**Kick-off: palletizing arm with fork gripper for sacks**

Sack fillers still stack pallets by hand at the end of the line. They need a floor-standing palletizing arm with a fork gripper that lifts filled sacks from a conveyor and lays them on pallets all round it. We expect to build about 400 a year, at a middle price for this class of machine.

**What it must do**
- Carry 180 kg, gripper included, at 3.15 m from the waist axis.
- Handle everyday sacks of 25 to 50 kg. The gripper itself must hold 90 kg.
- Take sacks 400 to 500 mm wide, up to 700 mm long and 100 to 240 mm high. Width changes come from the controller, without tools.
- Keep the sack level throughout, and keep hold of it if power or air fails.
- Turn ±180° at the waist and ±300° at the tool flange.
- Reach 130°/s at the waist and in the arm, and 300°/s at the flange.

**What it must fit**
- The arm's mounting face stands 900 mm above the floor, level with the cell's platforms.
- Floor space is 3.3 by 1.8 m, on concrete that can be drilled.
- The whole machine stays under 3 t.
- The tool flange follows ISO 9409-1-160-11-M12, so that customers can fit other grippers.
- The drive cabinet is bought. It supplies 400 V drive outputs, 24 V, 48 V and the stop circuit. Plant air is 7 bar.

**Surroundings**
Indoors, in sack dust, inside a fenced cell.

**Our shop**
We are a casting and heavy machining shop. We have no line-boring machine, so bores that face each other are cut in separate set-ups.

# The design

**What full reach at full speed asks**

Two load cases govern. The first is the arm stretched out at rest. The gripper looks like 110 kg, so a 90 kg sack makes 200 kg at the tool face, which is 20 over the rating. I size links and drives for 200.

The second is the waist turning at top speed: 130°/s is 2.27 rad/s, and 2.27² × 3.15 m = 16.2 m/s², or 1.65 g outward. A 90 kg sack then pulls outward with 1,460 N.

For the reach I take a lower arm of 1,280 and an upper arm of 1,350 mm, a shoulder 300 ahead of the waist axis and a flange 260 ahead of the wrist. I keep the angle between the arms within 20° to 160°. At 160° the two arms span 2,590, and 300 + 2,590 + 260 = 3,150 mm.

**Keeping weight off the elbow and the sack level**

A motor and reducer at the elbow would be the simplest layout. They weigh about 92 kg, and at full reach that adds 92 × 9.81 × 1.26 = 1.1 kN m to the shoulder. Instead, both drives sit in the frame's cheeks on one line. The far one turns the lower arm. The near one turns a 490 mm crank, whose rod pulls the upper arm's tail. The price is rod force near the ends of the fold: at the drive's 11 kN m peak and 20°, 11,000 / (0.49 × sin 20°) = 66 kN. That is why the crank's neck is a web about 260 mm wide and 56 thick.

For levelling I compare a fifth motor with two passive rods. Swung at full reach, sack and gripper turn the wrist with (90 × 1.05 + 110 × 0.65) × 16.2 = 2.7 kN m, less 0.5 from their weight. The flange's reducer class gives 1 kN m, so a much larger one would have to ride at the arm's end. Rods win: one from frame to a triangle on the elbow, one from triangle to wrist. With the lower arm at its lowest, the rear rod sees 2.2 / 0.21 = 10.5 kN of push, and its 42.4 × 3.6 tube buckles at about 105 kN.

**Drives and balance**

At full reach and load I estimate 3.3 kN m on the crank and 6.75 on the shoulder. The shoulder reducers are rated at 4.4, so the crank is covered and the shoulder is not. A counterweight 0.6 m behind the shoulder would need over 500 kg to give 3 kN m. A spring balancer of about 50 kg does the same: two nested springs pull with about 9.3 kN on a lever of 0.31 m. That leaves roughly 3.9 kN m.

All three main motors are 6 kW, 32 N m units. At 185:1 they turn 4,010 rpm for 130°/s, under their 4,500, and 32 × 185 = 5.9 kN m exceeds the reducer's rating. The waist has 140:1 and 8 kN m of peak torque. With an estimated 3,350 kg m² at full reach, it takes about a second to top speed.

At the flange, tilt decides the size, not torque. Sack and gripper tip the tool face with about 1.9 kN m, and the chosen reducer's bearings take 2.7. At 81:1 its motor turns 4,050 rpm for 300°/s.

A fixed waist stop would use up part of the full turn. Mine is a pin that rocks 25° each way, so the frame's lug is stopped 5° past each end.

**Castings and pivots without line boring**

At 400 a year, sand casting suits the large hollow links. Base, frame, lower arm, crank, drive rod and triangle are ductile iron. Upper arm and wrist housing are aluminium A356: the upper arm comes to about 60 kg, and in iron with the same walls it would gain 100 kg at the far end of the lower arm.

Elbow and wrist turn on opposed taper roller bearings on flanged stub shafts, with shims for preload. Small bores through the seats' floors let the second side be clocked to the first. The rods' eyes hold spherical roller bearings, which forgive what error remains. The frame's two reducer seats face each other too, and the crank's bearing ties their outputs together. How far they may lie out of line must be worked out before the frame is released.

**The stand**

The outstretched arm tips its base with about 14 kN m, and a hard stop can add the shoulder's 11. The machine weighs 24.6 kN. With upright legs 0.78 m from the middle, 24.6 × 0.78 = 19 kN m would not hold 25. Splayed by 36°, the feet stand 1.36 m out and nothing lifts that way. Across, the nearer feet are 0.6 m from the waist axis, and four M20 anchors share about 8 kN. The trestle is 100 × 6 square tube, sawn and welded. Ten pads on its top plate are milled to one plane after welding, so the base sits flat.

**Holding a sack without air**

Each fork is a row of eight bent stainless rods in a bar, which hangs on two arms from a shaft and is swung by a 50 mm air cylinder. The swung sack, its weight, the fork and the press pad try to open a fork with about 700 N m. The cylinder gives 1,370 N on a 115 mm lever, at best 160 N m, so air alone can't hold it. Two sprung bolts therefore drop behind steel dogs on each shaft. Each bolt takes 2.7 kN, is bought for 10, and is drawn back only by the air that opens the fork.

For width, both forks hang from carriages on two profile rails. The carriages are clamped to opposite runs of one toothed belt, so they move symmetrically. A left-and-right-hand screw would do this too, but its open thread needs grease, which holds the sacks' dust. The belt runs dry. The swung sack asks 1,460 N × 38 mm = 56 N m of the width motor's brake, which holds 80. Most of the gripper's plates are laser-cut 6061, with dowels in the joints that carry the hangers and the tine bars.

**Cables, assembly, service**

Twelve cables and hoses rise through the hollow waist reducer in a plastic liner and twist over 670 mm between two clamps. Those for the tool cross the elbow and wrist between the stub shafts. From the wrist a free loop of about 1.95 m reaches a mast on the gripper. The longest way round the wrist is about 1.63 m by my estimate.

The trestle is welded, milled and anchored first. Frame, waist reducer and base are joined, with the harness clamped in the waist, and bolted on. Lower arm and crank are hoisted in together, followed by their reducers, the upper arm, wrist, rods, balancer and gripper. Paired gauge holes set each axis's zero. Guarded buttons on the base release the brakes for service.

**Check against the brief**

- 180 kg at 3.15 m: met by the drives, with 3.3 and 3.9 kN m of 4.4, but not yet shown for the upper arm's notch (see below); the load test is still to be done. A 90 kg sack makes 200 kg, so within the rating the sack limit is 70 kg, which covers the everyday 25 to 50.
- 90 kg in the gripper: met by calculation, to be tested.
- Sack sizes: met. The bars leave about 417 to 597 mm between them, the tine rows are 821 long, and 265 mm is free under the raised pads, which come down to about 65.
- Width from the controller: met.
- Level sack, and grip without power or air: met by the rods and the latches.
- Waist ±180°: the stop allows it. The harness twists by 269° a metre each way, and cables rated for that are still to be chosen. Flange ±300°: to be tested with the hose loop, which is a wearing part.
- Speeds: met by the motors, but not together with rated torque. 4.4 kN m at 130°/s would need 10 kW from a 6 kW motor, so heavy lifts at full reach run slower. Whether the buyer needs full speed there is still to be asked; if so, the arm's two motors must grow.
- Mounting face at 900 mm: met. Floor space: met, 2.94 × 1.63 m. Mass: met, about 2.5 t.
- Flange standard, 7 bar air and cabinet supplies: met.
- Sack dust: to be tested. The arm's pivots have seals or sealed bearings, but the gripper's rails and belts lie open. If dust gets in, they need covers, which aren't in the model yet.
- 400 a year: the processes suit it. Price: not costed; castings and bought units must be priced before release.

Weak spots remain. With a radius of 10 mm and flanges 14 thick, the upper arm's notch at the wrist fork would have little fatigue reserve with 200 kg and the arm raised, and a crack there would drop gripper and sack. The notch therefore has a radius of 25 mm, and the flanges thicken to about 21 toward it. I estimate that this takes about a third off the stress. The reserve is still to be proved, with strain gauges there on the first machine, before the upper arm is released. The balancer's outer spring has only about 40 mm left before it is solid with the lower arm at its lowest. Its maker has to confirm that gap, and the fatigue life at 700 MPa. The controller must hold the 20° to 160° limit, because rod forces climb beyond it. Crank and belts are open, so the arm depends on its fence.

design.py (build123d, millimetres) builds the pieces and their assembly, and ends with product, the parts list, where each made piece names the folder of its shop programs. Its other words: bodies: what moves as one, the first standing still; joins: how the copies of a body hold; joints: a tree, each at 0 in the pose drawn; stops: copies that meet at the end of a range; loops: pins that close a linkage; couples: gears, screws, belts and cables; followers: pushed along until they touch; springs: their two ends; cables: drawn only; order: each copy with the way it comes from, and how far; show: about six seconds of the product at work; stands: false if it is held, hung or bolted down; mounted: what a wall, door or bench holds; pushed: stays until it is moved on; yearly: how many are made in a year; spec: the ratings, loads, sizes and flows of such a product; drives: what moves each axis; tools: tool points with their payload. Part 1 of 6:

FILE: design.py
"""Four-axis palletizing arm, 180 kg at 3.15 m, on a trestle, with a fork gripper for sacks."""
import math
from collections import defaultdict, namedtuple
from contextlib import contextmanager
from functools import cache

from build123d import *


# An outline runs counter-clockwise through corners (x, y, radius) and round hubs.
# Levels are (z, inset): how far the outline is drawn in at each height, for draft and bevels.
# Steps of a turned piece are its lowest z, then (diameter, up to z).
# Links lie in their own XY plane, with z along the joint axes, toward the levelling rods (the near side).
Hub = namedtuple("Hub", "x y r")


def polar(r, angle):
    return r * math.cos(math.radians(angle)), r * math.sin(math.radians(angle))


# ---- Axes and pose
TRESTLE_H = 900
SHOULDER_X, SHOULDER_H = 300, 815
LOWER_L, UPPER_L, CRANK_L = 1280, 1350, 490
FLANGE_X, FLANGE_DROP = 260, 247
REAR_HORN, FRONT_HORN, BALANCER_HORN = (-405, 172), (355, 287), (0, 312)
J1, J2, J3, J4 = 90, 61, 52, 5
J1_RANGE, J2_RANGE, J3_RANGE, J4_RANGE = (-180, 180), (-42, 85), (-20, 120), (-300, 300)

# ---- Fits and threads
STOCK = 4  # on cast faces that are machined
DRAFT = 0.02  # 1.15 degrees
LEAD = 1  # lead-in chamfer
PRESS, BEARING_FIT, SLIP, PILOT_PLAY = 0.06, 0.02, 0.04, 0.2  # on the shaft's diameter
SEAT_FIT = 0.04  # a bearing's seat is bored so much under its outer ring
REDUCER_PLAY = 0.06  # at the pilots of the two shoulder reducers, which share an axis
PLUG_D = 14  # taper plugs M14 x 1.5 to DIN 906, which seal in the thread
LATCH_THREAD = 22  # the latch cylinders' noses, M22 x 1.5
PITCH = {3: 0.5, 4: 0.7, 5: 0.8, 6: 1, 8: 1.25, 10: 1.5, 12: 1.75, PLUG_D: 1.5, 16: 2, 20: 2.5, LATCH_THREAD: 1.5, 24: 3}
CLEAR = {3: 3.4, 4: 4.5, 5: 5.5, 6: 6.6, 8: 9, 10: 11, 12: 13.5, 16: 17.5, 20: 22, 24: 25}
HEAD = {3: 5.5, 4: 7, 5: 8.5, 6: 10, 8: 13, 10: 16, 12: 18, 16: 24, 20: 30, 24: 36}
SINK = {6: 13.44, 12: 26.88}  # for heads to ISO 10642
WASHER = {10: (10.5, 44, 5), 12: (13, 30, 6), 24: (25, 44, 4)}
TOOLING_D = 6.6  # holes by which castings are screwed to the mill's plate
DOWEL_D, DOWEL_L = 10, 24
ZERO_HOLE = (6, 10)  # one on each side of an axis: a gauge with two pins enters both only at the axis's zero

# ---- Trestle
TOP_X, TOP_Y, TOP_T, TOP_SHIFT = 1480, 1450, 25, 75
BOX_W, BOX_WALL, BOX_R = 100, 6, 10
BEAM_HALF, SPLAY, RAIL_DROP = 805, 36, 232
TIE_X = (-680, -420, 420, 680)
FOOT_X, FOOT_Y, FOOT_T, ANCHOR_Y = 220, 280, 20, 100
SEAT_PAD, HAND_HOLE = (28, 80, 8), (170, 120)  # the base stands on welded pads, which are milled to one plane afterwards

# ---- Base: z up from the mounting face, connector box toward -x
BASE_OUTLINE = [(-716, -385, 40), (-300, -425, 600), (350, -425, 190), (433, 0, 700), (350, 425, 190), (-300, 425, 600), (-716, 385, 40)]
RIM_GAP = 3  # the base stands on its bolt bosses
BASE_LEVELS = [(RIM_GAP, 0), (92, 3)]
BASE_BOX = [(-708, -376, 34), (-318, -412, 24), (-318, -352, 24), (-372, -335, 20), (-372, 335, 20), (-318, 352, 24), (-318, 412, 24), (-708, 376, 34)]
BASE_BOX_H, NECK_H, DECK_Z = 212, 228, 182
BASE_CONE = [(0, 60), (385, 60), (384, 93), (275, 128), (250, 150), (239, 185), (236, NECK_H + STOCK), (0, NECK_H + STOCK)]
BASE_DOME = [(0, -60), (330, -60), (332, RIM_GAP), (330, 84), (245, 112), (214, 140), (200, DECK_Z - STOCK), (51, DECK_Z - STOCK), (49, 290), (0, 290)]
BASE_POCKET = [(-360, -398, 30), (331, -403, 168), (411, 0, 680), (331, 403, 168), (-360, 398, 30)]
BASE_POCKET_H, BASE_RIB = 70, 20
BOX_X, BOX_ROOM, BOX_MOUTH, TUNNEL = -538, (288, 700), (230, 620), (200, 56)
TUNNEL_Z, TRANSIT_X, TRANSIT_T = 46, -374, 24
SOCKET_X, SOCKET_Z, SOCKET_MOUTH = -702, 148, (420, 60)
LID, SOCKET_PLATE, SHEET_T, SOCKET_PLATE_T = (280, 670), (464, 104), 3, 5
GASKET_T, GASKET_SQUEEZED, BOX_FLOOR, EARTH_AT = 4, 2.7, 16, (-630, 270)
BOLT_R, BOLT_ANGLES, BOLT_SEAT, BOLT_L, BOLT_RECESS = 400, (37.5, 52.5), 80, 120, (68, 176)
BASE_PAD, BASE_PAD_H, LIFT_HOLE, RIM_HOLE_Z, CONE_HOLE = (165, 150, 12, 322), 8, (-346, 407, 180), 60, (300, 121)
GUIDE_D, GUIDE_L, GUIDE_Y = 25, 40, 385
# The stop pin rocks in its pocket, so that the frame's lug is stopped 5 degrees past each end of a full turn.
STOP_R, STOP_ANGLE, STOP_SEAT, STOP_BOSS, STOP_COVER_T = 318, 78, 140, (104, 124), 3
STOP_POCKET, STOP_HINGE_Z, STOP_AXLE, STOP_TILT = (61.8, 85), 120, (20, 100), 25
# Its sleeve takes a slow overrun; in a crash the pin bends, at 400 kN on an axle that shears at 560, and is renewed.
STOP_SLEEVE, STOP_SLEEVE_Z = (31, 44, 70), 175
STOP_PIN = [(13, -70), (14, -69), (30, -12), (30, 40), (22, STOP_SLEEVE_Z), (16, STOP_SLEEVE_Z), (16, 243), (14, 245)]  # (radius, z) from its axle

# ---- Waist: heights from the mounting face
WAIST_OUT_Z, WAIST_OUT_D, WAIST_OUT_PCD, WAIST_OUT_N = 222, 390, 330, 12
WAIST_SEAT_Z, WAIST_SEAT_D, WAIST_FLANGE_T, WAIST_PCD, WAIST_N = 300, 440, 22, 502, 24
WAIST_CASE = [232, (476, WAIST_SEAT_Z - WAIST_FLANGE_T), (530, WAIST_SEAT_Z), (WAIST_SEAT_D - PILOT_PLAY, 324), (410, 372)]
DRAIN_R, DRAIN_ANGLE, DRAIN_Z, DRAIN_D, DRAIN_RING_D = 160, 60, 202, 10, 22  # the oil leaves through the carrier and the base's neck
SLEEVE_D, SLEEVE_BORE, SLEEVE_TOP = 110, 98, 468
# The harness is clamped under the base and on the frame, and twists over the 670 between, in a plastic liner
TRUNK_CLAMP_X, TRUNK_CLAMP_Z, TRUNK_CLAMP, TRUNK_CLAMP_T, TRUNK_SCREWS, TRUNK_SEAT = -290, 500, (136, 38), 20, 110, 29
TRUNK_OPENING, TRUNK_FOOT, TRUNK_FOOT_X, TRUNK_FOOT_SCREWS = (86, 56, 24), (34, 90), -108, 64
LINER_BORE, LINER_COLLAR, LINER_LIP, LINER_BELL = 88, 8, 12, [(3.5, 0), (1.5, 2), (0.5, 5), (0, 9)]  # the mouths' flare, and its depth
MODULE, PINION_TEETH, GEAR_TEETH, BACKLASH, GEAR_Z = 3, 26, 104, 0.15, (398, 426)
WAIST_MOTOR_Z, WAIST_MOTOR_ANGLE, WAIST_RATIO = 457, 115, 35
GEAR_CENTRES = MODULE * (PINION_TEETH + GEAR_TEETH) / 2
PINION = [-60, (MODULE * (PINION_TEETH + 2), -29), (52, -8)]  # from the motor's face

# ---- Frame: about the shoulder axis, y up
CHEEK_IN, CHEEK_OUT = 225, 335
NEAR_CHEEK = [(-275, -425, 55), (140, -425, 55), Hub(0, 0, 266), Hub(*REAR_HORN, 62), (-275, -125, 80)]
FAR_CHEEK = [(-275, -425, 55), (140, -425, 55), Hub(0, 0, 266)]
CHEEK_LEVELS = [(0, 0), (302, 6), (CHEEK_OUT - 2, 32)]
CHEEK_GAP = [(-300, -390, 30), (330, -390, 30), (330, 400, 30), (-520, 400, 30), (-520, 60, 30), (-300, -200, 30)]
CHEEK_POCKET = [(200, 28), (284, 30), (300, 38)]  # levels
PLATFORM = [(-580, -420, 14), (-20, -420, 14), (-60, -350, 30), (-580, -350, 14)]
RING_R, RING_FLATS, RING_HOLE_Z = 272, 24, 342
STOP_LUG = [(-408, -508, 12), (-322, -508, 12), (-322, -390, 12), (-408, -390, 12)]
BALANCER_LUG = [(-110, 215, 12), (110, 215, 12), (42, 354, 14), (-42, 354, 14)]
CABLE_WINDOW, CABLE_WINDOW_SIZE = (-15, -285), (76, 48)
FORK_HOLES = [(-467, -386), (-272, -386)]
CHEEK_BOSS, CHEEK_BOSS_Z = (-254, -198), 330
LIFT_EYE_ANGLE = 13
DAMPER_D, DAMPER_H, DAMPER_LUG = 50, 30, 56
# The forward damper rides on the lower arm and meets a buttress: the arm's weight puts 3.4 MPa on it, the drive's peak 13.
FORWARD_DAMPER, FORWARD_R, FORWARD_ANGLE, FORWARD_Z, FORWARD_LUG = (70, 45), 228, -53, -186, (100, 60)
BUTTRESS_ANGLE = 90 - J2_RANGE[1] + FORWARD_ANGLE - 0.5
BUTTRESS = [(*polar(270, BUTTRESS_ANGLE), 6), (*polar(186, BUTTRESS_ANGLE), 6), (72, -186, 20), (76, -400, 6), (100, -400, 6), (116, -262, 60)]

# ---- Shoulder drives: z from the middle plane
OUT_Z, OUT_D, OUT_PCD, OUT_N, OUT_WALL, OUT_PILOT = 205, 280, 210, 12, 40, 6
OUT_SEAT = 305  # the output screws pass through the carrier from the motor's side
OUT_RINGS, OUT_RING_STRETCH = {"Inner": 165, "Outer": 243}, 1  # bores of the O-rings in each hub's face, inside and outside the oil-wet screw holes
CASE_D, CASE_SEAT, CASE_FLANGE_T, CASE_PCD, CASE_N, CASE_ROOM, SHOULDER_RATIO = 322, 265, 30, 348, 16, 374, 185
CASE = [217, (CASE_D - REDUCER_PLAY, CASE_SEAT), (370, CASE_SEAT + CASE_FLANGE_T), (320, 323)]
COVER_R, COVER_T, COVER_BOSS_R, COVER_H, COVER_SPIGOT = 224, 20, 126, 27, 6
COVER_PCD, COVER_N, COVER_SEAT = 416, 16, 11
COVER_RING_D, COVER_CORD, FACE_GROOVE = 388, 3.55, (5, 2.8)
PLUGS = [(-15, -160), (15, 160)]
CRANK_BEARING, CRANK_FLOAT = (260, 320, 28), 1  # 61852; it finds its own place on the journal

# ---- Servo motors: square, length, pilot, screw circle, screw, shaft, shaft length, key
Motor = namedtuple("Motor", "square length pilot pcd screw shaft reach key")
MAIN_MOTOR = Motor(174, 253, 130, 200, 12, 32, 58, 10)
WRIST_MOTOR = Motor(130, 165, 110, 145, 8, 22, 45, 6)
MOTOR_FLANGE_T, MOTOR_CAP = 16, 42
MOTOR_PLUG, MOTOR_PLUG_T, MOTOR_PLUG_SCREWS, MOTOR_GLANDS, GLAND_L, SOCKET_BOSS = (66, 30), 12, 55, 24, 10, 4
MOTOR_INSERT = [(-19, -9, 2), (19, -9, 2), (19, 3, 2), (13, 9, 2), (-19, 9, 2)]  # keyed by its cut corner
SHOULDER_GEAR, HAND_GEAR = (125, 83), (75, 55)  # input gears, from the motor's face: their end, and the draw bolt's seat

# ---- Lower arm
LOWER_HALF, LOWER_WALL, LOWER_FORK = 150, 16, 95
LOWER_OUTLINE = [Hub(0, 0, 200), (130, -240, 70), (915, -152, 900), Hub(LOWER_L, 0, 96), (1140, 90, 300), (930, 44, 300), (215, 34, 40)]
LOWER_LEVELS = [(0, 0), (108, 8), (LOWER_HALF - 2, 36)]
LOWER_ROOM = [(40, -160, 50), (150, -220, 60), (915, -135, 800), (1200, -70, 45), (1200, 68, 45), (930, 27, 300), (40, 15, 50)]
LOWER_FORK_X, LOWER_ARCH_X = 1135, 175
LOWER_SEAM = [(0, -1.5), (5, 1)]  # levels of the bead on the parting line
LOWER_FLAT, LOWER_FLAT_R, LOWER_LUG = (1178, -918), 800, (54, 30, 8, 905, 41)  # the oval flat under the fork, and the lug on the back
HUB_RIB, HUB_RIB_H = (62, 14, 5, 110), 36
LOWER_CLAMPS, LOWER_CLAMP_Z, HARNESS_SCREWS = [(980, -60), (260, -60)], -129, 24  # each within a hand's length of an opening

# ---- Crank and drive rod
CRANK_R, CRANK_FACE, CRANK_HALF, CRANK_LUG = 175, 158, 50, (62, 300)
# The crank's neck is a web nearly as wide as its hub, 260 x 56. Folded, the rod pulls 66 kN at the drive's peak: 175 MPa at the bend, and 55 at rest
CRANK_WEB = [(120, 162, 14), (214, 162, 100), (290, 30, 60), (325, -83, 30), (560, -83, 14), (560, 83, 14), (404, 83, 60), (290, 212, 60), (120, 212, 14)]
CRANK_TAPER, CRANK_FAN_X, CRANK_DAMPER_R = 14, 290, 130
CRANK_POCKET, CRANK_POCKET_FLOOR = [(256, 143, 12), (304, 60, 14), (386, 60, 12), (313, 143, 14)], 25  # each side of the bent leg is hollowed between two ribs
CRANK_HOLLOW, CRANK_HOLLOW_HALF = [(200, 224, 14), (256, 186, 50), (350, 176, 14), (350, 260, 14), (200, 260, 14)], 20  # and so is the back of its knee
CLEVIS_HALF, CLEVIS_GAP, CLEVIS_R, CLEVIS_BORE = 80, 36, 56, 45
LEAST_FOLD = 20  # between the arms, and between crank and drive rod
CRANK_FAN = [Hub(0, 0, CRANK_R), *[(CRANK_FAN_X, way * (CRANK_R - polar(CRANK_FAN_X, CRANK_TAPER)[1]) / polar(1, CRANK_TAPER)[0], 30) for way in (-1, 1)]]
DRIVE_ROD = [Hub(0, 0, 52), (110, -30, 120), (640, -35, 2000), (1170, -30, 120), Hub(LOWER_L, 0, 52), (1170, 30, 120), (640, 35, 2000), (110, 30, 120)]
DRIVE_ROD_HALF, DRIVE_ROD_FLUTE, FLUTE_DEPTH = 28, (1020, 26, 12, LOWER_L / 2), 6

# ---- Upper arm
UPPER_HALF, UPPER_WALL, UPPER_FACE, UPPER_GAP = 84, 14, 89, 36
UPPER_OUTLINE = [Hub(0, 0, 96), (135, 32, 70), (400, 72, 400), Hub(UPPER_L, 0, 66), (480, 262, 1500), (-70, 330, 230), Hub(-CRANK_L, 0, CLEVIS_R), (-190, 35, 120)]
UPPER_ROOM = [(-318, 14, 16), (-175, 54, 60), (0, 112, 100), (170, 56, 60), (400, 85, 400), (1275, -34, 16), (1275, 62, 16), (480, 249, 1500), (-66, 316, 218), (-408, 102, 16)]
UPPER_SLOTS, SLOT_L, SLOT_W = [(85, 212, -3), (528, 160, -9)], 228, 58
UPPER_STEP, UPPER_STEP_HALF = [(222, 50, 6), (280, 44, 6), (284, 76, 6), (222, 66, 6)], 70  # on the underside, by the elbow
UPPER_PADS, UPPER_PAD, UPPER_PAD_Z, PAD_HOLES = [(1130, 46), (350, 176)], (42, 80, 20), UPPER_HALF + 3, 40
CLAMP_HOLES = [(x, y + way * PAD_HOLES / 2) for x, y in UPPER_PADS for way in (-1, 1)]
UPPER_CLAMP_Z = UPPER_WALL - UPPER_HALF  # the harness clamps stand inside the far pads

# ---- Pivots: taper bearings are bore, outside, width, outer ring's width; seals are bore, outside, width
ELBOW_BEARING, ELBOW_SEAL, ELBOW_PCD = (80, 140, 28.25, 22), (90, 140, 12), 114  # 30216
WRIST_BEARING, WRIST_SEAL, WRIST_PCD = (50, 90, 21.75, 17), (60, 90, 8), 75  # 30210
WAIST_SEAL = (SLEEVE_D, 140, 12)
ROOT_R = 1.5  # in the triangle shaft's outer shoulders: the largest that the corner of a 30210's bore clears
STUB_FLANGE_T, ELBOW_FLANGE_D, WRIST_FLANGE_D = 8, 134, 92
SHIM_T = 0.5  # under each stub's flange; a thinner or thicker one sets the taper bearings' preload
SIGHT_D, SIGHT_PLUG_L = 30, 8  # plugged bores in the seats' floors, by which the second side is clocked to the first
EYE_BEARING = (35, 72, 28)  # sealed spherical roller bearing 22207
EYE_R, EYE_HALF, EYE_NECK, EYE_SPIGOT = 49, 21, 80, (34.8, 14)
PIN_D, PIN_L, PIN_STANDOFF, CAP_D, CAP_H = 40, 38, 30, 76, 15
PIN_SEAT = PIN_L + 3
REAR_ROD_Z, FRONT_ROD_Z, BALANCER_Z = 380, 185, -305
ROD_TUBE, ROD_TIE = (42.4, 3.6), 520

# ---- Triangle
TRIANGLE = [Hub(0, 0, 64), Hub(*FRONT_HORN, 50), (110, 248, 600), (-190, 254, 400), Hub(*REAR_HORN, 48)]
TRIANGLE_LEVELS = [(246, 1), (266, 0), (302, 1)]
TRIANGLE_POCKETS = [[(-55, 62, 14), (-15, 90, 14), (-15, 225, 14), (-185, 228, 200), (-340, 185, 14), (-340, 145, 14), (-100, 25, 14)],
                    [(15, 90, 14), (80, 35, 14), (300, 240, 10), (110, 222, 300), (15, 225, 14)]]
HUB_R, HUB_Z, HUB_OUTER_SEAT = 59, (168, 348), 300
TRIANGLE_RECESS, TRIANGLE_RECESS_DEPTH = (104, 38, 6, -25, 195), 2
FRONT_BOSS_Z, FRONT_SCREW_Z, REAR_SCREW_Z = 286, 276, 298

# ---- Wrist: about the wrist pivot, y up
WRIST_IN, WRIST_OUT = 94, 140
WRIST_NEAR = [Hub(0, 0, 55), (140, -155, 70), (308, -155, 30), *[Hub(FRONT_HORN[0] + dx, FRONT_HORN[1] + 3, 47) for dx in (7, -7)], (118, -8, 45)]
WRIST_FAR = [Hub(0, 0, 55), (140, -155, 70), (308, -155, 30), (320, -80, 30), (170, -45, 100)]
WRIST_GAP = [(-90, -200, 20), (75, -200, 20), (125, -95, 30), (450, -95, 20), (450, 380, 20), (-90, 380, 20)]
WRIST_PANEL = [(168, -118, 16), (288, -118, 16), (338, 176, 16), (272, 198, 16), (168, -22, 50)]
POT_R, POT_SEAT, POT_TOP = 116, 70, 135  # heights from the tool face
POT_ROOF, POT_PLUG_Z, POT_PLUG_ANGLE = 120, 122, 20  # filler and vent open over the reducer; its carrier has the drain
POT_LUG, POT_LUG_Z = (56, 70, 8, FLANGE_X, -165), (109, 126)
CONDUIT_AT, CONDUIT_ANGLE = (170, -151, 110), 39
HAND_CASE_D, HAND_CASE_PCD, HAND_CASE_N, HAND_RATIO = 179, 194, 12, 81
HAND_CASE = [48, (208, POT_SEAT), (HAND_CASE_D - PILOT_PLAY, 116)]
HAND_OUT_Z, HAND_OUT_D, HAND_OUT_PCD = 40, 148, 124
DISC_D, DISC_T, TOOL_PCD, TOOL_PILOT, TOOL_PIN = 200, 45, 160, 100, 12  # tool face to ISO 9409-1-160-11-M12

# ---- Balancer: lengths from its upper eye
BALANCER_TUBE, BALANCER_ROD = (180, 5), (70, 5)  # cold-drawn cylinder tube, honed to 170 H8
TUBE_FROM, TUBE_TO, GUIDE_FROM, GUIDE_TO = 90, 712, 692, 720
ROD_GROUND, ROD_FOOT_T = BALANCER_ROD[0] - 0.08, 10  # f7 with its chrome
BUSH, WIPER = (BALANCER_ROD[0], 75, 40), (BALANCER_ROD[0], 80, 7)
PISTON_ROD_L, PISTON_T, PISTON_SPIGOT_L, PISTON_PIN, PISTON_PIN_Z, AIR_HOLE = 754, 16, 40, (12, 95), 22, (16, 80)
PISTON_D, WEAR_RING = 168.5, (166.8, 169.8, 9.7)  # only the ring touches the tube
SEAT_STEP, SPRING_SLEEVE, SPRING_SLEEVE_L = 6, (100, 14.5), 190  # steps centre the outer spring; the sleeve keeps the inner one straight, and stays off the guide through the forward damper's stroke
# The springs give 28 N/mm: 1 kN with the arm upright and 10 at full reach, at 700 MPa; a usual cycle swings them by 390.
Spring = namedtuple("Spring", "wire outside coils free seat")
SPRINGS = {"Outer": Spring(16, 166, 11, 610, 0), "Inner": Spring(12, 126, 14, 600, SEAT_STEP)}  # right and left hand

# ---- Boards
MEASURE_BOARD, BRAKE_BOARD, BOARD_T, BOARD_INSET, STANDOFF_L = (120, 90), (110, 56), 1.6, 5, 20
MEASURE_AT, BRAKE_AT, BATTERY_AT = (0, -170), (0, 190), (0, -40)
BUTTONS, BUTTON_H = [(x, 0) for x in (-33, -11, 11, 33)], 5
GUARD, GUARD_T, GUARD_WELL, GUARD_SCREWS = (114, 32), 10, 18, 99  # the buttons lie 6 deep in its wells
BATTERY, BATTERY_EARS, BATTERY_WALL = (70, 64, 36), 92, 2  # two D cells in a foam wrap
RESOLVER_PLUGS, LINK_PLUG, BATTERY_PLUG, BRAKE_PLUGS = [(44, y) for y in (-27, -9, 9, 27)], (-46, 0), (0, 36), [(-26, -18), (22, -18)]

# ---- Gripper: z up from the tool face, forks open along x
SPACER_FLANGE, SPACER_TUBE, SPACER_FOOT, SPACER_SCREWS = (186, 15), (101.6, 12.5), (200, 20), (160, 140)
PLATE_X, PLATE_Y, PLATE_T, PLATE_TOP = 780, 460, 15, -180
PLATE_UNDER = PLATE_TOP - PLATE_T
RAIL_L, RAIL_Y, RAIL_PITCH, RAIL_H, BLOCK_L, BLOCK_HOLES = 700, 185, 60, 30, 77.5, (36, 32)  # profile rail, size 20
RAIL_BLOCKS = (-88, -8)  # two a rail take the swung sack's 940 N m as forces: 6.4 kN each, of a static rating of 27.8
FORK_X, FORK_Z, WIDTH_RANGE = 250, -495, (-35, 55)
SADDLE_X, SADDLE_W, SADDLE_T = (-132, 47), 60, 20
EDGE_STOCK, GRIPPER_DOWEL, GRIPPER_DOWEL_IN = 1.5, (8, 30), 15  # on cut edges that are milled; the dowels that carry the gripper's joints, and their depth in the blind side
HANGER_Y, HANGER_T = 210, 15
HANGER_H, HANGER_FOOT, HANGER_TOP, HANGER_FEET = 118, (-75, 32), (-63, 47), (-55, 12)
HANGER_SCREWS, HANGER_PINS = 60, 88  # each dowel takes 5.3 kN when the sack is swung
CARRIAGE_X, CARRIAGE_Y, CARRIAGE_T, CARRIAGE_TOP = (-170, 85), 512, 12, -338
CARRIAGE_UNDER = CARRIAGE_TOP - CARRIAGE_T
PILLOW_H, PILLOW_HOLES, PILLOW_FOOT, PILLOW_Y = 36.5, 105, 15, 166  # housing P205; each takes 3.5 kN of a static rating of 7.85
POST_D, POST_L, POST_WASHER = 30, CARRIAGE_UNDER - FORK_Z - PILLOW_H, (13, 24, 2.5)  # 95 N m at each end, whose face stays shut to 170
SHAFT_D, FORK_SHAFT_D, ARM_Y, ARM_T, ARM_HUB_R = 20, 25, 200, 20, 45
HUB_LOCK, FORK_LOCK = (SHAFT_D, 47, 20), (FORK_SHAFT_D, 50, 28)  # keyless locking assemblies hold the large pulleys, and the forks' arms and dogs
PIVOT_BUSH, BUSH_FLANGE, ROD_CLEVIS_W = (12, 14), (20, 1), 35.4  # the nut draws the clevis tight on its shoulder screw
FORK_OPEN, FORK_SWING, LEVER_L, LEVER_LEAN = 52, 50, 115, 14
BAR_R, BAR_W, BAR_L, BAR_BLOCK = 337, 36, 860, (40, 40, 50)
ARM_WINDOW = [(-19, -62, 5), (-10, -145, 5), (10, -145, 5), (19, -62, 5)]
TINE_D, TINE_N, TINE_PITCH, TINE_KNEE, TINE_L, TINE_BEND, TINE_R = 16, 8, 115, 416, 222, 94, 32  # cold-drawn rod
TRUNNION, EAR_GAP, EAR_T = (-138, -395), 62, 12
# A dog beside each bearing shuts behind a sprung bolt. The swung sack, its weight, the fork and the pad ask 700 N m: 2.7 kN a bolt
LATCH_X, LATCH_Y, LATCH_BOLT, LATCH_STROKE, LATCH_PLAY = -38, 135, 16, 20, 0.3
LATCH_BODY, LATCH_PISTON, LATCH_PORTS, LATCH_PORT_R = (38, 50), (32, 10, 18), (9, 36), 24  # the piston's diameter and heights; the air's port and the switch's
DOG_T, DOG_HUB_R, DOG_H, DOG_NOSE, DOG_RAMP = 20, 36, 139, 6, (28, 17)  # its ramp lifts the bolt as the fork shuts
PRESS_X, PRESS_BODY, PRESS_STROKE, PRESS_HOLES = -100, (78, 162, 250), 200, (50, 110)
PRESS_GUIDES, PRESS_GUIDE_TOP = [(0, -54), (0, 54)], 30
PAD_W, PAD_FLAT, PAD_LIP, PAD_ANGLE, PAD_T, PAD_R, PAD_CORNER = 120, 520, 45, 25, 4, 5, 15
BELT_PITCH, BELT_W, BELT_IN, BELT_OUT = 8, 20, 0.7, 1.5  # HTD 8M; the belt's land and back from its pitch line
TOOTH_R, TOOTH_IN, GROOVE_R = 2.55, 1.5, 2.7  # a tooth's centre lies so far inside the pitch line
PULLEY_TEETH, PULLEY_W, PULLEY_RIM = 30, 26, (84, 2)
PULLEY_PD = PULLEY_TEETH * BELT_PITCH / math.pi
CLAMP_X, CLAMP_PLATE, CLAMP_PLATE_T, CLAMP_SCREWS, LOW_RUN, JAW_T = -126, (56, 50), 12, (32, 36), 12, 10  # seven teeth lie in each clamp plate
TOWER_W, TOWER_NOTCH, TOWER_LEG_Y, TOWER_SEAT = 60, (24, 24), 20, 68.5  # the high clamp stands astride the low run
DRIVE_X, IDLER_X, PULLEY_Z = 336, -284, CARRIAGE_TOP + LOW_RUN + BELT_OUT + PULLEY_PD / 2
MOTOR_CENTRES, MOTOR_LEAN = 216, 118
WIDTH_MOTOR_AT = (DRIVE_X + polar(MOTOR_CENTRES, MOTOR_LEAN)[0], PULLEY_Z + polar(MOTOR_CENTRES, MOTOR_LEAN)[1])
TAKE_UP_SLOT, TAKE_UP_WASHER, BELT_SQUEEZE = (19, 10.6), (8.4, 21, 4), 0.2  # idler block and motor stand slide in slots to tension the belts
MOTOR_BELT_Y, LONG_BELT_Y, BLOCK_Y, AXLE_BLOCK_L = -122, -92, (-76, -26), 60
AXLE_BEARING, AXLE_COLLAR_D = (SHAFT_D, 42, 12), 26  # 6004
STAND_H, STAND_T, STAND_SLOTS, STAND_FOOT, STAND_SCREWS = 80, 15, 84, (140, 30, 30), 112
BUFFER_D, BUFFER_H = 35, 40
VALVES_AT, VALVE_BLOCK, JUNCTION_AT, JUNCTION_BOX = [(-190, -122), (-190, 45)], (80, 60, 55), (-85, -152), (110, 70, 42)
SENSOR_AT, SENSOR_BOX, SENSOR_SCREWS, SWITCH = (-114, 106), (104, 24, 16), 92, (6, 5, 30)
MAST_AT, MAST_H, MAST_W, MAST_T, MAST_FOOT, MAST_R = (376, 12), 215, 30, 4, 62, 5
MAST_CORNER = 6


# ======== Sketch and feature helpers
UP = (Align.CENTER, Align.CENTER, Align.MIN)
DOWN = (Align.CENTER, Align.CENTER, Align.MAX)
FLIP = Rot(180, 0, 0)
CENTRE = [(0, 0)]


def circle_of(pcd, count, start=0):
    return [polar(pcd / 2, start + 360 * k / count) for k in range(count)]


def corners_of(dx, dy, x=0, y=0):
    return [(x + i * dx / 2, y + j * dy / 2) for i in (-1, 1) for j in (-1, 1)]


def pair(at, dx):
    return [(at[0] - dx / 2, at[1]), (at[0] + dx / 2, at[1])]


def near(z, x=0, y=0):
    """A face that looks along +z."""
    return Pos(x, y, z)


def far(z, x=0, y=0):
    """A face that looks along -z."""
    return Pos(x, y, z) * FLIP


def facing(origin, normal, x_dir):
    return Plane(origin, x_dir, normal).location


def rim(r, angle, z):
    """A face that looks away from the z axis."""
    return Rot(0, 0, angle) * facing((r, 0, z), (1, 0, 0), (0, 1, 0))


def arcs_of(outline):
    """Centre, signed radius and the headings in and out, for each corner or hub of an outline."""
    def heading(a, b):
        ra, rb = (p.r if isinstance(p, Hub) else 0 for p in (a, b))
        return math.atan2(b[1] - a[1], b[0] - a[0]) - math.asin((rb - ra) / math.dist(a[:2], b[:2]))

    arcs = []
    for before, here, after in zip(outline[-1:] + outline, outline, outline[1:] + outline[:1]):
        x, y, r = here
        start = heading(before, here)
        turn = (heading(here, after) - start) % math.tau
        if not isinstance(here, Hub):
            turn = (turn + math.pi) % math.tau - math.pi
            r = math.copysign(r, turn)
            x, y = x - r / math.cos(turn / 2) * math.sin(start + turn / 2), y + r / math.cos(turn / 2) * math.cos(start + turn / 2)
        arcs.append((x, y, r, start, start + turn))
    return arcs


def contour(outline, z=0, inset=0):
    arcs = [[Vector(x + (r - inset) * math.sin(t), y - (r - inset) * math.cos(t), z) for t in (a, (a + b) / 2, b)] for x, y, r, a, b in arcs_of(outline)]
    return Wire([edge for arc, after in zip(arcs, arcs[1:] + arcs[:1]) for edge in (Edge.make_three_point_arc(*arc), Edge.make_line(arc[2], after[0]))])


def oblong(w, h, r, x=0, y=0):
    return [(x - w / 2, y - h / 2, r), (x + w / 2, y - h / 2, r), (x + w / 2, y + h / 2, r), (x - w / 2, y + h / 2, r)]


def both(levels):
    return [(-z, inset) for z, inset in levels[:0:-1]] + levels


def drafted(half):
    return both([(0, 0), (half, half * DRAFT)])


def slab(outline, levels, edge=0):
    """An outline lofted through its levels; every edge but the parting line is rounded."""
    body = Solid.make_loft([contour(outline, z, inset) for z, inset in levels], ruled=True)
    rims = [e for e in body.edges() if any(inset and abs((e @ 0).Z - z) + abs((e @ 1).Z - z) < 0.001 for z, inset in levels)]
    return body.fillet(edge, rims) if edge else body


def spun(profile):
    """A body of revolution about z, from (radius, z) points."""
    return Solid.revolve(Face(Wire.make_polygon([(r, 0, z) for r, z in profile])), 360, Axis.Z)


def boss(r, root, tip, at=(0, 0)):
    """A cast boss or core print along z: radius r at its tip, with draft."""
    return Pos(*at) * Rot(0, 0, 100) * spun([(0, root), (r + abs(tip - root) * DRAFT, root), (r, tip), (0, tip)])


def turned_line(steps, lead=LEAD, bore=False):
    """(radius, z) points of a stepped shaft or bore, with a lead-in on each edge that stands out."""
    way, z, line = -1 if bore else 1, steps[0], []
    radii = [None, *(d / 2 for d, _ in steps[1:]), None]
    for k, (d, to) in enumerate(steps[1:]):
        r = d / 2
        low, high = (0 if not r else lead if other is None else min(lead, 0.5 * way * (r - other)) for other in (radii[k], radii[k + 2]))
        line += [(r - way * low, z), (r, z + low)] if low > 0.1 else [(r, z)]
        line += [(r, to - high), (r - way * high, to)] if high > 0.1 else [(r, to)]
        z = to
    return line


def turn(steps, bore=None, lead=LEAD):
    """Revolves a stepped piece into the part being built; bore: a diameter, or steps."""
    bore = bore if isinstance(bore, list) else [steps[0], (bore or 0, steps[-1][1])]
    with BuildSketch(Plane.XZ) as section:
        Polygon(*turned_line(steps, lead), *turned_line(bore, lead, True)[::-1], align=None)
    revolve(section.sketch.faces(), Axis.Z)


def plate(outline, thickness, holes=(), windows=()):
    """Extrudes a cut plate into the part being built; holes: (diameter, points)."""
    with BuildSketch() as blank:
        add(Face(contour(outline)))
        for window in windows:
            add(Face(contour(window)), mode=Mode.SUBTRACT)
        for d, points in holes:
            with Locations(*points):
                Circle(d / 2, mode=Mode.SUBTRACT)
    extrude(blank.sketch, thickness)


def tube(d, wall, length):
    with BuildSketch() as section:
        Circle(d / 2)
        Circle(d / 2 - wall, mode=Mode.SUBTRACT)
    extrude(section.sketch, length)


def blend(builder, radius):
    """Fillets the seam that the last feature left."""
    fillet(builder.edges(Select.NEW), radius)


# A machined feature on a face whose z points out of the metal. inner: the diameter that is open already, or that stays.
Cut = namedtuple("Cut", "kind face at d depth inner lead", defaults=(0, 0))


def faced(face, d, stock=STOCK, at=CENTRE, inner=0):
    return Cut("face", face, at, d, stock, inner)


def planed(face, size, stock=STOCK, at=CENTRE):
    return Cut("plane", face, at, size, stock)


def bored(face, d, depth, inner=0, at=CENTRE, lead=LEAD):
    return Cut("bore", face, at, d, depth, inner, lead)


def spigot(face, d, depth, outer, lead=LEAD):
    return Cut("spigot", face, CENTRE, outer, depth, d, lead)


def recessed(face, d, width, inner):
    return Cut("recess", face, CENTRE, d, width, inner)


def grooved(face, d, width, depth):
    return Cut("groove", face, CENTRE, d + width, depth, d - width)


def drilled(face, d, depth, at=CENTRE, sink=0):
    return Cut("drill", face, at, d, depth, 0, sink and (sink - d) / 2)


def tapped(face, d, depth, at=CENTRE):
    return Cut("tap", face, at, d, depth, round(d - PITCH[d], 2))


def reamed(face, d, depth, at=CENTRE):
    return Cut("ream", face, at, d, depth, d - 0.3)


def drill_depth(cut):
    return cut.depth + (3 * PITCH[cut.d] if cut.kind == "tap" else 0)


def cutter(cut):
    """The metal that one feature takes away."""
    r, inner, depth, lead = cut.d / 2 if cut.kind != "plane" else 0, cut.inner / 2, cut.depth, cut.lead
    mouth = [(r, -lead), (r + lead, 0), (r + lead, 1), (0, 1)] if lead else [(r, 3), (0, 3)]
    if cut.kind == "plane":
        return Pos(-cut.d[0] / 2, -cut.d[1] / 2) * Solid.make_box(*cut.d, depth + 1)
    if cut.kind == "face":
        return Solid.make_cylinder(r, depth + 1)
    if cut.kind == "recess":
        return Pos(0, 0, -depth) * Solid.make_cylinder(r, depth)
    if cut.kind == "bore":
        return spun([(0, -depth), (r, -depth), *mouth])
    if cut.kind in ("spigot", "groove"):
        return spun([(inner, -depth), (r, -depth), (r, 0), *([(inner - lead, 0), (inner, -lead)] if lead else [(inner, 0)])])
    core, deep = inner or r, drill_depth(cut)
    point = [(0, -deep - core * math.tan(math.radians(31 if cut.kind == "ream" else 20))), (core, -deep)]
    return spun(point + ([(core, -depth)] if deep > depth else []) + ([(r, -depth)] if inner else []) + mouth)


def spots(cut, lift=0):
    """A place on each of a feature's holes, lift above its face."""
    return [cut.face * Pos(x, y, lift) for x, y in cut.at]


def machine(cuts):
    """Cuts the named features from the part being built."""
    for cut in cuts.values():
        add([place * cutter(cut) for place in spots(cut)], mode=Mode.SUBTRACT, clean=False)


# ======== Base
BASE_BOLTS = [polar(BOLT_R, quarter + angle) for quarter in (0, 90, 180, 270) for angle in BOLT_ANGLES]
LID_SCREWS = [(x, y) for x in (12 - LID[0] / 2, LID[0] / 2 - 12) for y in (-300, -100, 100, 300)]
SOCKET_SCREWS = [(x, y) for x in (-200, 0, 200) for y in (10 - SOCKET_PLATE[1] / 2, SOCKET_PLATE[1] / 2 - 10)]
LID_FACE = near(BASE_BOX_H, BOX_X)
SOCKET_FACE = facing((SOCKET_X, 0, SOCKET_Z), (-1, 0, 0), (0, -1, 0))
GUIDES = [(0, -GUIDE_Y), (0, GUIDE_Y)]
NECK_R, WAIST_ZERO = 238, -82.5
DRAIN, DRAIN_FACE = polar(DRAIN_R, DRAIN_ANGLE), rim(NECK_R, DRAIN_ANGLE, DRAIN_Z)
STOP, STOP_SCREWS = Rot(0, 0, STOP_ANGLE) * Pos(STOP_R, 0), corners_of(66, 100, 4)
TRUNK_BOSSES, TRUNK_BOSS_Z = [(TRUNK_CLAMP_X, way * TRUNK_SCREWS / 2) for way in (-1, 1)], TUNNEL_Z + TRUNK_CLAMP[1]
BASE_TOOLING = {"tooling holes": drilled(near(93), TOOLING_D, 26, corners_of(250, 760) + corners_of(330, 750))}
BASE_CUTS = {
    "mounting pads": faced(far(0), 60, STOCK, BASE_BOLTS + GUIDES),
    "guide sleeve seats": reamed(far(0), GUIDE_D, GUIDE_L / 2 + 1, GUIDES),
    "screw face under the deck": faced(far(DECK_Z), WAIST_OUT_PCD + 30, STOCK, inner=96),
    "trunk clamp seats": faced(far(TRUNK_BOSS_Z), 36, STOCK, TRUNK_BOSSES),
    "trunk clamp threads": tapped(far(TRUNK_BOSS_Z), 8, 17, TRUNK_BOSSES),
    "neck face": faced(near(NECK_H), 480, STOCK, inner=96),
    "reducer pilot": bored(near(NECK_H), WAIST_OUT_D, NECK_H - WAIST_OUT_Z, 90),
    "sleeve seat": bored(near(WAIST_OUT_Z), SLEEVE_D, WAIST_OUT_Z - DECK_Z + 1, 96),
    "reducer screw holes": drilled(near(WAIST_OUT_Z), CLEAR[16], WAIST_OUT_Z - DECK_Z + 1, circle_of(WAIST_OUT_PCD, WAIST_OUT_N, 15)),
    "dowel hole": reamed(near(WAIST_OUT_Z), DOWEL_D, DOWEL_L / 2 + 1, [(WAIST_OUT_PCD / 2, 0)]),
    "drain way": drilled(near(WAIST_OUT_Z), DRAIN_D, WAIST_OUT_Z - DRAIN_Z + 7, [DRAIN]),
    "drain": drilled(DRAIN_FACE, DRAIN_D - 2, NECK_R - DRAIN_R),
    "drain thread": tapped(DRAIN_FACE, PLUG_D, 14),
    "waist zero hole": reamed(rim(NECK_R, WAIST_ZERO, DRAIN_Z), *ZERO_HOLE),
    "cone thread": tapped(near(CONE_HOLE[1]), 10, 12, [(0, -CONE_HOLE[0])]),
    **{f"rim thread {k + 1}": tapped(rim(423, angle, RIM_HOLE_Z), 12, 14) for k, angle in enumerate((-90, 90))},
    **{f"lifting thread {k + 1}": tapped(Pos(LIFT_HOLE[0], 0) * rim(LIFT_HOLE[1], angle, LIFT_HOLE[2]), 16, 28) for k, angle in enumerate((-90, 90))},
    "bolt seats": faced(near(BOLT_SEAT), 54, STOCK, BASE_BOLTS),
    "bolt holes": drilled(near(BOLT_SEAT), CLEAR[24], BOLT_SEAT + 1, BASE_BOLTS),
    "stop axle seat": reamed(STOP * facing((STOP_BOSS[0] / 2, 0, STOP_HINGE_Z), (1, 0, 0), (0, 1, 0)), STOP_AXLE[0], STOP_BOSS[0] - 1),
    "stop axle lock thread": tapped(STOP * near(STOP_SEAT, 42), 6, 12),
    "stop cover threads": tapped(STOP * near(STOP_SEAT), 6, 12, STOP_SCREWS),
    "earth thread": tapped(near(BOX_FLOOR, *EARTH_AT), 6, 7.5),
    "lid face": planed(LID_FACE, (460, 840), STOCK),
    "lid threads": tapped(LID_FACE, 6, 13, LID_SCREWS),
    "socket plate threads": tapped(SOCKET_FACE, 6, 13, SOCKET_SCREWS),
}


def base_pads():
    return [boss(25, RIM_GAP + 1, -STOCK, at) for at in BASE_BOLTS + GUIDES]


@cache
def base_skin():
    with BuildPart() as skin:
        add(slab(BASE_OUTLINE, BASE_LEVELS, 5))
        add(slab(BASE_BOX, [(60, 0), (BASE_BOX_H + STOCK, 4)], 14))
        blend(skin, 8)
        with BuildSketch(Plane.XZ) as cone:
            Polygon(*BASE_CONE, align=None)
            fillet(cone.vertices().filter_by_position(Axis.Y, 100, 200), 50)
        neck = revolve(axis=Axis.Z)
        add(slab(oblong(*BASE_PAD), [(60, 0), (170, 3)]) & Pos(BASE_PAD_H, 0, BASE_PAD_H) * neck)
        add(base_pads())
        recess = slab(oblong(*BOLT_RECESS, 33, BOLT_R - 3), [(BOLT_SEAT + STOCK, 3), (BOLT_SEAT + 34, -3)], 2)
        add([Rot(0, 0, angle) * recess for angle in (45, 135, 225, 315)], mode=Mode.SUBTRACT)
        add(STOP * slab(oblong(STOP_BOSS[0] + 3, STOP_BOSS[1] + 3, 12), [(62, 0), (STOP_SEAT, 1.5)]))
    return skin.part


@cache
def base_core():
    """The hollow under the neck, the cable tunnel and the connector box"""
    with BuildPart() as core:
        add(slab(BASE_POCKET, [(-50, 1), (RIM_GAP, 0), (BASE_POCKET_H, 2)], 10))
        for x, y in BASE_BOLTS + GUIDES:  # a boss for each, tied to the rim by a rib
            rib = [Hub(math.hypot(x, y), 0, 28), (math.hypot(x, y) + 85, -BASE_RIB / 2, 6), (math.hypot(x, y) + 85, BASE_RIB / 2, 6)]
            add(Rot(0, 0, math.degrees(math.atan2(y, x))) * slab(rib, [(RIM_GAP, 2), (BASE_POCKET_H + 1, 0)]), mode=Mode.SUBTRACT)
        add(base_pads(), mode=Mode.SUBTRACT)
        add(spun(BASE_DOME))
        add([boss(13, TRUNK_BOSS_Z + 25, TRUNK_BOSS_Z - STOCK, at) for at in TRUNK_BOSSES], mode=Mode.SUBTRACT)
        add(STOP * slab(oblong(STOP_BOSS[0] + 20, STOP_BOSS[1], 20), [(35, 2), (STOP_SEAT, 0)]), mode=Mode.SUBTRACT)
        add(STOP * slab(oblong(*STOP_POCKET, 20), [(20, 0), (STOP_SEAT, 0), (STOP_SEAT + 50, 1.5)]))
        add(slab(oblong(*BOX_ROOM, 30, BOX_X), [(BOX_FLOOR, 0), (BASE_BOX_H - 20, 4)], 10))
        add(slab(oblong(*BOX_MOUTH, 20, BOX_X), [(150, 0), (BASE_BOX_H + 50, 3)]))
        add(slab(oblong(220, TUNNEL[0], 12, -340), [(TUNNEL_Z - TUNNEL[1] / 2, 0), (TUNNEL_Z + TUNNEL[1] / 2, 2)], 8))
        add(slab(oblong(110, SOCKET_MOUTH[0], 12, SOCKET_X - 20), [(SOCKET_Z - SOCKET_MOUTH[1] / 2, 0), (SOCKET_Z + SOCKET_MOUTH[1] / 2, 2)]))
        with BuildPart():  # the print behind the box, which also forms the socket plate's face
            add(slab(oblong(130, SOCKET_PLATE[0] + 24, 12, SOCKET_X - 35), [(RIM_GAP, 0), (BASE_BOX_H + 20, 5)]))
            with Locations(Pos(SOCKET_X, 0, 0) * Rot(0, 90, 0)):
                Box(600, 600, 100, align=UP, mode=Mode.SUBTRACT)
            add(slab(BASE_OUTLINE, BASE_LEVELS, 5), mode=Mode.SUBTRACT)
    return core.part


def make_base():
    with BuildPart() as base:
        add(base_skin())
        add(base_core(), mode=Mode.SUBTRACT)
        machine(BASE_TOOLING | BASE_CUTS)
    return base.part


# ======== Frame
WAIST = Pos(-SHOULDER_X, -SHOULDER_H) * Rot(-90, 0, 0)  # the waist axis at the mounting face, as the frame sees it
WAIST_MOTOR = Pos(*polar(GEAR_CENTRES, WAIST_MOTOR_ANGLE), WAIST_MOTOR_Z)
TRUNK_FOOT_Z = TRUNK_CLAMP_Z - TRUNK_CLAMP_T / 2
SIDES = {"near": Location(), "far": FLIP}
COVER_SCREWS = circle_of(COVER_PCD, COVER_N, 180 / COVER_N)

def damper_seat(angle, r, offset, z):
    """A seat whose damper lies 2 clear of a face that stands offset beside the ray at that angle."""
    way = math.copysign(1, offset)
    return Rot(0, 0, angle) * facing((r, offset + way * (DAMPER_H + 2), z), (0, -way, 0), (1, 0, 0))


DAMPER_SEATS = [damper_seat(180 - J3_RANGE[0] - CRANK_TAPER, CRANK_DAMPER_R, CRANK_R, 188), damper_seat(90 - J3_RANGE[1], 232, -CRANK_LUG[0] / 2, 188),
                damper_seat(90 - J2_RANGE[0], 244, 34, -120)]
FORWARD_SEAT = Rot(0, 0, FORWARD_ANGLE) * facing((FORWARD_R, FORWARD_DAMPER[1], FORWARD_Z), (0, -1, 0), (1, 0, 0))
FORWARD_LUG_AT = Rot(0, 0, FORWARD_ANGLE) * Pos(0, FORWARD_DAMPER[1] + FORWARD_LUG[1] / 2)
FORWARD_LUG_END = FORWARD_R + FORWARD_DAMPER[0] / 2 + 3


def pin_cuts(name, face, across, wall, sunk=False):
    """The seat of a rod pin, which a screw draws in from behind the wall."""
    hole = drilled(face * (far(-wall) if sunk else near(-PIN_SEAT)), CLEAR[12], wall - PIN_SEAT + 1, sink=SINK[12] if sunk else 0)
    return {f"{name} face": faced(face, across), f"{name} pin seat": bored(face, PIN_D, PIN_SEAT), f"{name} screw hole": hole}


HORN_WALL, BALANCER_WALL = REAR_ROD_Z - PIN_STANDOFF - CHEEK_POCKET[-1][0], -BALANCER_Z - PIN_STANDOFF - CHEEK_IN


def motor_screws(motor):
    return circle_of(motor.pcd, 4, 45)


def cheek_cuts(side, turned):
    return {
        f"{side} cover face": faced(turned * near(CHEEK_OUT), 2 * COVER_R + 10, inner=CASE_ROOM - 14),
        f"{side} oil room": bored(turned * near(CHEEK_OUT), CASE_ROOM, CHEEK_OUT - CASE_SEAT, CASE_ROOM - 12),
        f"{side} reducer shoulder": faced(turned * near(CASE_SEAT), CASE_ROOM - 10, inner=CASE_D - 10),
        f"{side} reducer seat": bored(turned * near(CASE_SEAT), CASE_D, CASE_SEAT - CHEEK_IN + 1, CASE_D - 2 * STOCK),
        f"{side} reducer threads": tapped(turned * near(CASE_SEAT), 12, 28, circle_of(CASE_PCD, CASE_N)),
        f"{side} cover threads": tapped(turned * near(CHEEK_OUT), 10, 22, COVER_SCREWS),
        f"{side} fork lift threads": tapped(turned * near(CHEEK_OUT - 6), 20, 30, [(x, y if side == "near" else -y) for x, y in FORK_HOLES]),
    }


CHEEK_TOOLING = [(-220, -190), (-200, -290), (52, -250)]
FRAME_TOOLING = {
    "deck": drilled(WAIST * near(470), TOOLING_D, 85, [(-215, -225), (-240, -190), (-215, 290), (-240, 200), (330, -150), (330, 150), (390, -60), (390, 60)]),
    "near cheek": drilled(near(CHEEK_OUT), TOOLING_D, 50, [*CHEEK_TOOLING, (-250, 185)]),
    "far cheek": drilled(far(-CHEEK_OUT), TOOLING_D, 50, [(x, -y) for x, y in CHEEK_TOOLING]),
}
FRAME_CUTS = {
    "ring face": faced(WAIST * far(WAIST_SEAT_Z), 2 * RING_R + 8, inner=426),
    "waist reducer seat": bored(WAIST * far(WAIST_SEAT_Z), WAIST_SEAT_D, 26, 428),
    "waist reducer threads": tapped(WAIST * far(WAIST_SEAT_Z), 12, 26, circle_of(WAIST_PCD, WAIST_N)),
    "waist motor face": faced(WAIST * WAIST_MOTOR, 234, 8, inner=96),
    "waist motor pilot": bored(WAIST * WAIST_MOTOR, MAIN_MOTOR.pilot, 6, 96),
    "waist motor threads": tapped(WAIST * WAIST_MOTOR, 12, 17, motor_screws(MAIN_MOTOR)),
    "seal face": faced(WAIST * near(WAIST_MOTOR_Z), 164, 8, inner=118),
    "seal seat": bored(WAIST * near(WAIST_MOTOR_Z), WAIST_SEAL[1], WAIST_SEAL[2], 118),
    "trunk bracket seat": planed(WAIST * near(TRUNK_FOOT_Z, TRUNK_FOOT_X), (TRUNK_FOOT[0] + 8, TRUNK_FOOT[1] + 8)),
    "trunk bracket threads": tapped(WAIST * near(TRUNK_FOOT_Z, TRUNK_FOOT_X) * Rot(0, 0, 90), 8, 18, pair((0, 0), TRUNK_FOOT_SCREWS)),
    **cheek_cuts("near", SIDES["near"]),
    **pin_cuts("horn", near(REAR_ROD_Z - PIN_STANDOFF, *REAR_HORN), 100, HORN_WALL),
    **cheek_cuts("far", SIDES["far"]),
    **pin_cuts("balancer", far(BALANCER_Z + PIN_STANDOFF, *BALANCER_HORN), 76, BALANCER_WALL),
    "waist zero hole": reamed(WAIST * rim(RING_R, WAIST_ZERO, WAIST_SEAT_Z + 16), *ZERO_HOLE),
    "shoulder zero hole": reamed(Rot(0, 0, 90) * FORWARD_LUG_AT * rim(251, 0, -245), *ZERO_HOLE),
    "crank zero hole": reamed(rim(261.5, 90, 245), *ZERO_HOLE),
    "cheek boss thread": tapped(near(CHEEK_BOSS_Z, *CHEEK_BOSS), 8, 14),
    **{f"stop block thread {k + 1}": tapped(WAIST * rim(RING_R, (k - 5.5) * 360 / RING_FLATS, RING_HOLE_Z), 12, 18) for k in range(12)},
    **{f"damper thread {k + 1}": tapped(seat, 10, 18) for k, seat in enumerate(DAMPER_SEATS)},
    "gallery drain": tapped(WAIST * rim(RING_R, 172.5, 345), PLUG_D, 46),  # for the oil that stands outside the reducer's case
    "oil filler": tapped(WAIST * near(461, *polar(180, -115)), PLUG_D, 36),
}


@cache
def frame_deck():
    """The platform over the waist gear, with the faceted ring and the stop lug under it."""
    with BuildPart() as deck:
        with BuildSketch(Plane(WAIST * near(WAIST_SEAT_Z - STOCK - 2))):
            RegularPolygon(RING_R, RING_FLATS, major_radius=False)
        extrude(amount=126)
        add(slab(PLATFORM, drafted(CHEEK_OUT - 6), 5))
        add(slab(STOP_LUG, [(200, 0), (CHEEK_OUT - 4, 3)], 6))
        add(slab(oblong(TRUNK_FOOT[0], 60, 3, TRUNK_FOOT_X - SHOULDER_X, TRUNK_FOOT_Z + STOCK - 30 - SHOULDER_H), drafted(TRUNK_FOOT[1] / 2)))
        with Locations(*[Pos(-640, -385, way * 330) * Rot(0, way * 22, 0) for way in (-1, 1)]):
            Box(230, 120, 400, mode=Mode.SUBTRACT)
    return deck.part


def lean_cheeks(wall=0):
    """The cheeks lean in toward the nose."""
    with Locations(*[Pos(60, -425, way * (292 - wall)) * Rot(way * 13, way * 5, 0) * Pos(0, 0, way * 50) for way in (-1, 1)]):
        Box(900, 800, 100, mode=Mode.SUBTRACT)


@cache
def frame_skin():
    with BuildPart() as skin:
        add(slab(NEAR_CHEEK, CHEEK_LEVELS, 16))
        add(slab(FAR_CHEEK, [(-z, inset) for z, inset in CHEEK_LEVELS], 16))
        lean_cheeks()
        add(frame_deck())
        add([boss(COVER_R + 2, way * 280, way * (CHEEK_OUT + STOCK)) for way in (-1, 1)])
        add(boss(42, 280, REAR_ROD_Z - PIN_STANDOFF + STOCK, REAR_HORN))
        blend(skin, 8)
        add(slab(BALANCER_LUG, [(0, 0), (BALANCER_Z + PIN_STANDOFF + 2, 2.5)], 5))
        blend(skin, 8)
        add(boss(32, -230, BALANCER_Z + PIN_STANDOFF - STOCK, BALANCER_HORN))
        add(boss(11, 290, CHEEK_BOSS_Z, CHEEK_BOSS))
        for way in (-1, 1):  # the lifting eyes' hollows
            add(Rot(0, 0, LIFT_EYE_ANGLE) * slab(oblong(70, 54, 20, 266), [(way * 350, 0), (way * 272, 4)], 10), mode=Mode.SUBTRACT)
    return skin.part


@cache
def frame_core():
    with BuildPart() as core:
        add([slab(cheek, [(way * z, inset) for z, inset in CHEEK_POCKET]) for way, cheek in ((1, NEAR_CHEEK), (-1, FAR_CHEEK))])
        lean_cheeks(24)
        add([boss(CASE_ROOM / 2 + 14, way * 310, way * 190) for way in (-1, 1)], mode=Mode.SUBTRACT)
        add(Rot(0, 0, LIFT_EYE_ANGLE) * slab(oblong(130, 90, 20, 240), drafted(310)), mode=Mode.SUBTRACT)
        split(bisect_by=Plane.ZX.offset(-372))
        add(slab(CHEEK_GAP, drafted(CHEEK_IN), 22))
        add(frame_deck(), mode=Mode.SUBTRACT)
        add(slab(BALANCER_LUG, [(-240, 0), (-CHEEK_IN, 0)]), mode=Mode.SUBTRACT)
        add(slab(BUTTRESS, [(-LOWER_HALF - 3, 0), (-300, 0)]), mode=Mode.SUBTRACT)
        for seat in DAMPER_SEATS:
            x, y, z = (seat * Pos(0, 0, -DAMPER_LUG / 2)).position
            way, normal = math.copysign(1, z), Plane(seat).z_dir
            lug = slab(oblong(DAMPER_LUG, 54, 6), [(z - way * 26, 0), (way * 300, 0)])
            add(Pos(x, y) * Rot(0, 0, math.degrees(math.atan2(normal.Y, normal.X))) * lug, mode=Mode.SUBTRACT)
        for turned in SIDES.values():
            seat, room = CASE_D / 2 - STOCK, CASE_ROOM / 2 - STOCK
            add(turned * spun([(0, 200), (seat, 200), (seat, CASE_SEAT + STOCK), (room, CASE_SEAT + STOCK), (room - 3, 400), (0, 400)]))
        add(slab(oblong(CABLE_WINDOW_SIZE[0] + 12, CABLE_WINDOW_SIZE[1] + 12, 28, *CABLE_WINDOW), drafted(380)))
        add(WAIST * spun([(0, 230), (214, 230), (214, 328), (232, 346), (232, 412), (212, 432), (60, 432), (60, 500), (0, 500)]))
        add(WAIST * WAIST_MOTOR * Pos(0, 0, -80) * Solid.make_cylinder(49, 110))
        add(slab(oblong(44, 160, 14, -365, -405), [(252, 0), (308, 2)], 8))  # hollows the stop lug
        add(slab(oblong(260, 70, 14, -350, -335), drafted(250)) - frame_deck() - frame_skin())  # the print over the deck
        with BuildPart():  # the print under the ring
            add(slab(oblong(620, 100, 20, -SHOULDER_X, WAIST_SEAT_Z - SHOULDER_H - 30), drafted(310)))
            split(bisect_by=Plane(WAIST * far(WAIST_SEAT_Z - STOCK)))
    return core.part


def make_frame():
    with BuildPart() as frame:
        add(frame_skin())
        add(frame_core(), mode=Mode.SUBTRACT)
        machine(FRAME_TOOLING | FRAME_CUTS)
    return frame.part


GEAR_COVER_CUTS = {
    "spigot and joint face": spigot(far(-COVER_SPIGOT), CASE_ROOM - PILOT_PLAY, COVER_SPIGOT, 2 * COVER_R + 10),
    "O-ring groove": grooved(far(0), COVER_RING_D + 2, *FACE_GROOVE),
    "motor face": faced(near(COVER_H), 2 * COVER_BOSS_R + 6),
    "motor pilot": bored(near(COVER_H), MAIN_MOTOR.pilot, 6),
    "shaft way": bored(near(COVER_H - 6), 60, COVER_H + 0.5),
    "motor threads": tapped(near(COVER_H), 12, 17, motor_screws(MAIN_MOTOR)),
    "screw scallops": faced(near(COVER_SEAT), 32, COVER_T - COVER_SEAT, circle_of(COVER_PCD + 10, COVER_N, 180 / COVER_N)),
    "screw holes": drilled(near(COVER_SEAT), CLEAR[10], COVER_SEAT + 1, COVER_SCREWS),
    "plug threads": tapped(near(COVER_T), PLUG_D, COVER_T + COVER_SPIGOT + 3, PLUGS),
}


@cache
def gear_cover_skin():
    with BuildPart() as skin:
        add([boss(COVER_R, 0, COVER_T), boss(COVER_R, 0, -COVER_SPIGOT)])
        fillet(skin.edges().sort_by(Axis.Z)[-1], 6)
        add(boss(COVER_BOSS_R, 0, COVER_H + STOCK))
        blend(skin, 5)
        add(boss(CASE_ROOM / 2 - 8, -COVER_SPIGOT - 1, 0), mode=Mode.SUBTRACT)
    return skin.part


def make_gear_cover():
    with BuildPart() as cover:
        add(gear_cover_skin())
        machine(GEAR_COVER_CUTS)
    return cover.part


# ======== Lower arm, crank and drive rod
OUT_SCREWS = circle_of(OUT_PCD, OUT_N, 180 / OUT_N)
OUT_DOWEL = [(OUT_PCD / 2, 0)]


def output_cuts(turned):
    """The face that a shoulder reducer's output is screwed to."""
    return {
        "hub face": faced(turned * near(OUT_Z + OUT_PILOT), 352, 12, inner=130),
        "output pilot": bored(turned * near(OUT_Z + OUT_PILOT), OUT_D, OUT_PILOT, 130),
        "hub bore": bored(turned * near(OUT_Z), 150, OUT_WALL + 8, 130),
        **{f"{name.lower()} O-ring groove": grooved(turned * near(OUT_Z), bore + OUT_RING_STRETCH + FACE_GROOVE[0], *FACE_GROOVE) for name, bore in OUT_RINGS.items()},
        "output threads": tapped(turned * near(OUT_Z), 16, OUT_WALL + 10, OUT_SCREWS),
        "dowel hole": reamed(turned * near(OUT_Z), DOWEL_D, DOWEL_L / 2 + 1, OUT_DOWEL),
    }


def ear_cuts(side, face, flange, bore, depth, screw, screws):
    """The seat of a flanged stub shaft."""
    return {f"{side} ear face": faced(face, flange + 20), f"{side} ear bore": bored(face, bore, depth), f"{side} ear threads": tapped(face, screw, 2.5 * screw, screws)}


ELBOW_SCREWS, WRIST_SCREWS = circle_of(ELBOW_PCD, 6), circle_of(WRIST_PCD, 4, 45)
LOWER_ARM_TOOLING = {side: drilled(turned * near(LOWER_HALF), TOOLING_D, 60, [polar(182, 115), polar(182, -115), (1170, -20), (1170, 20)]) for side, turned in SIDES.items()}
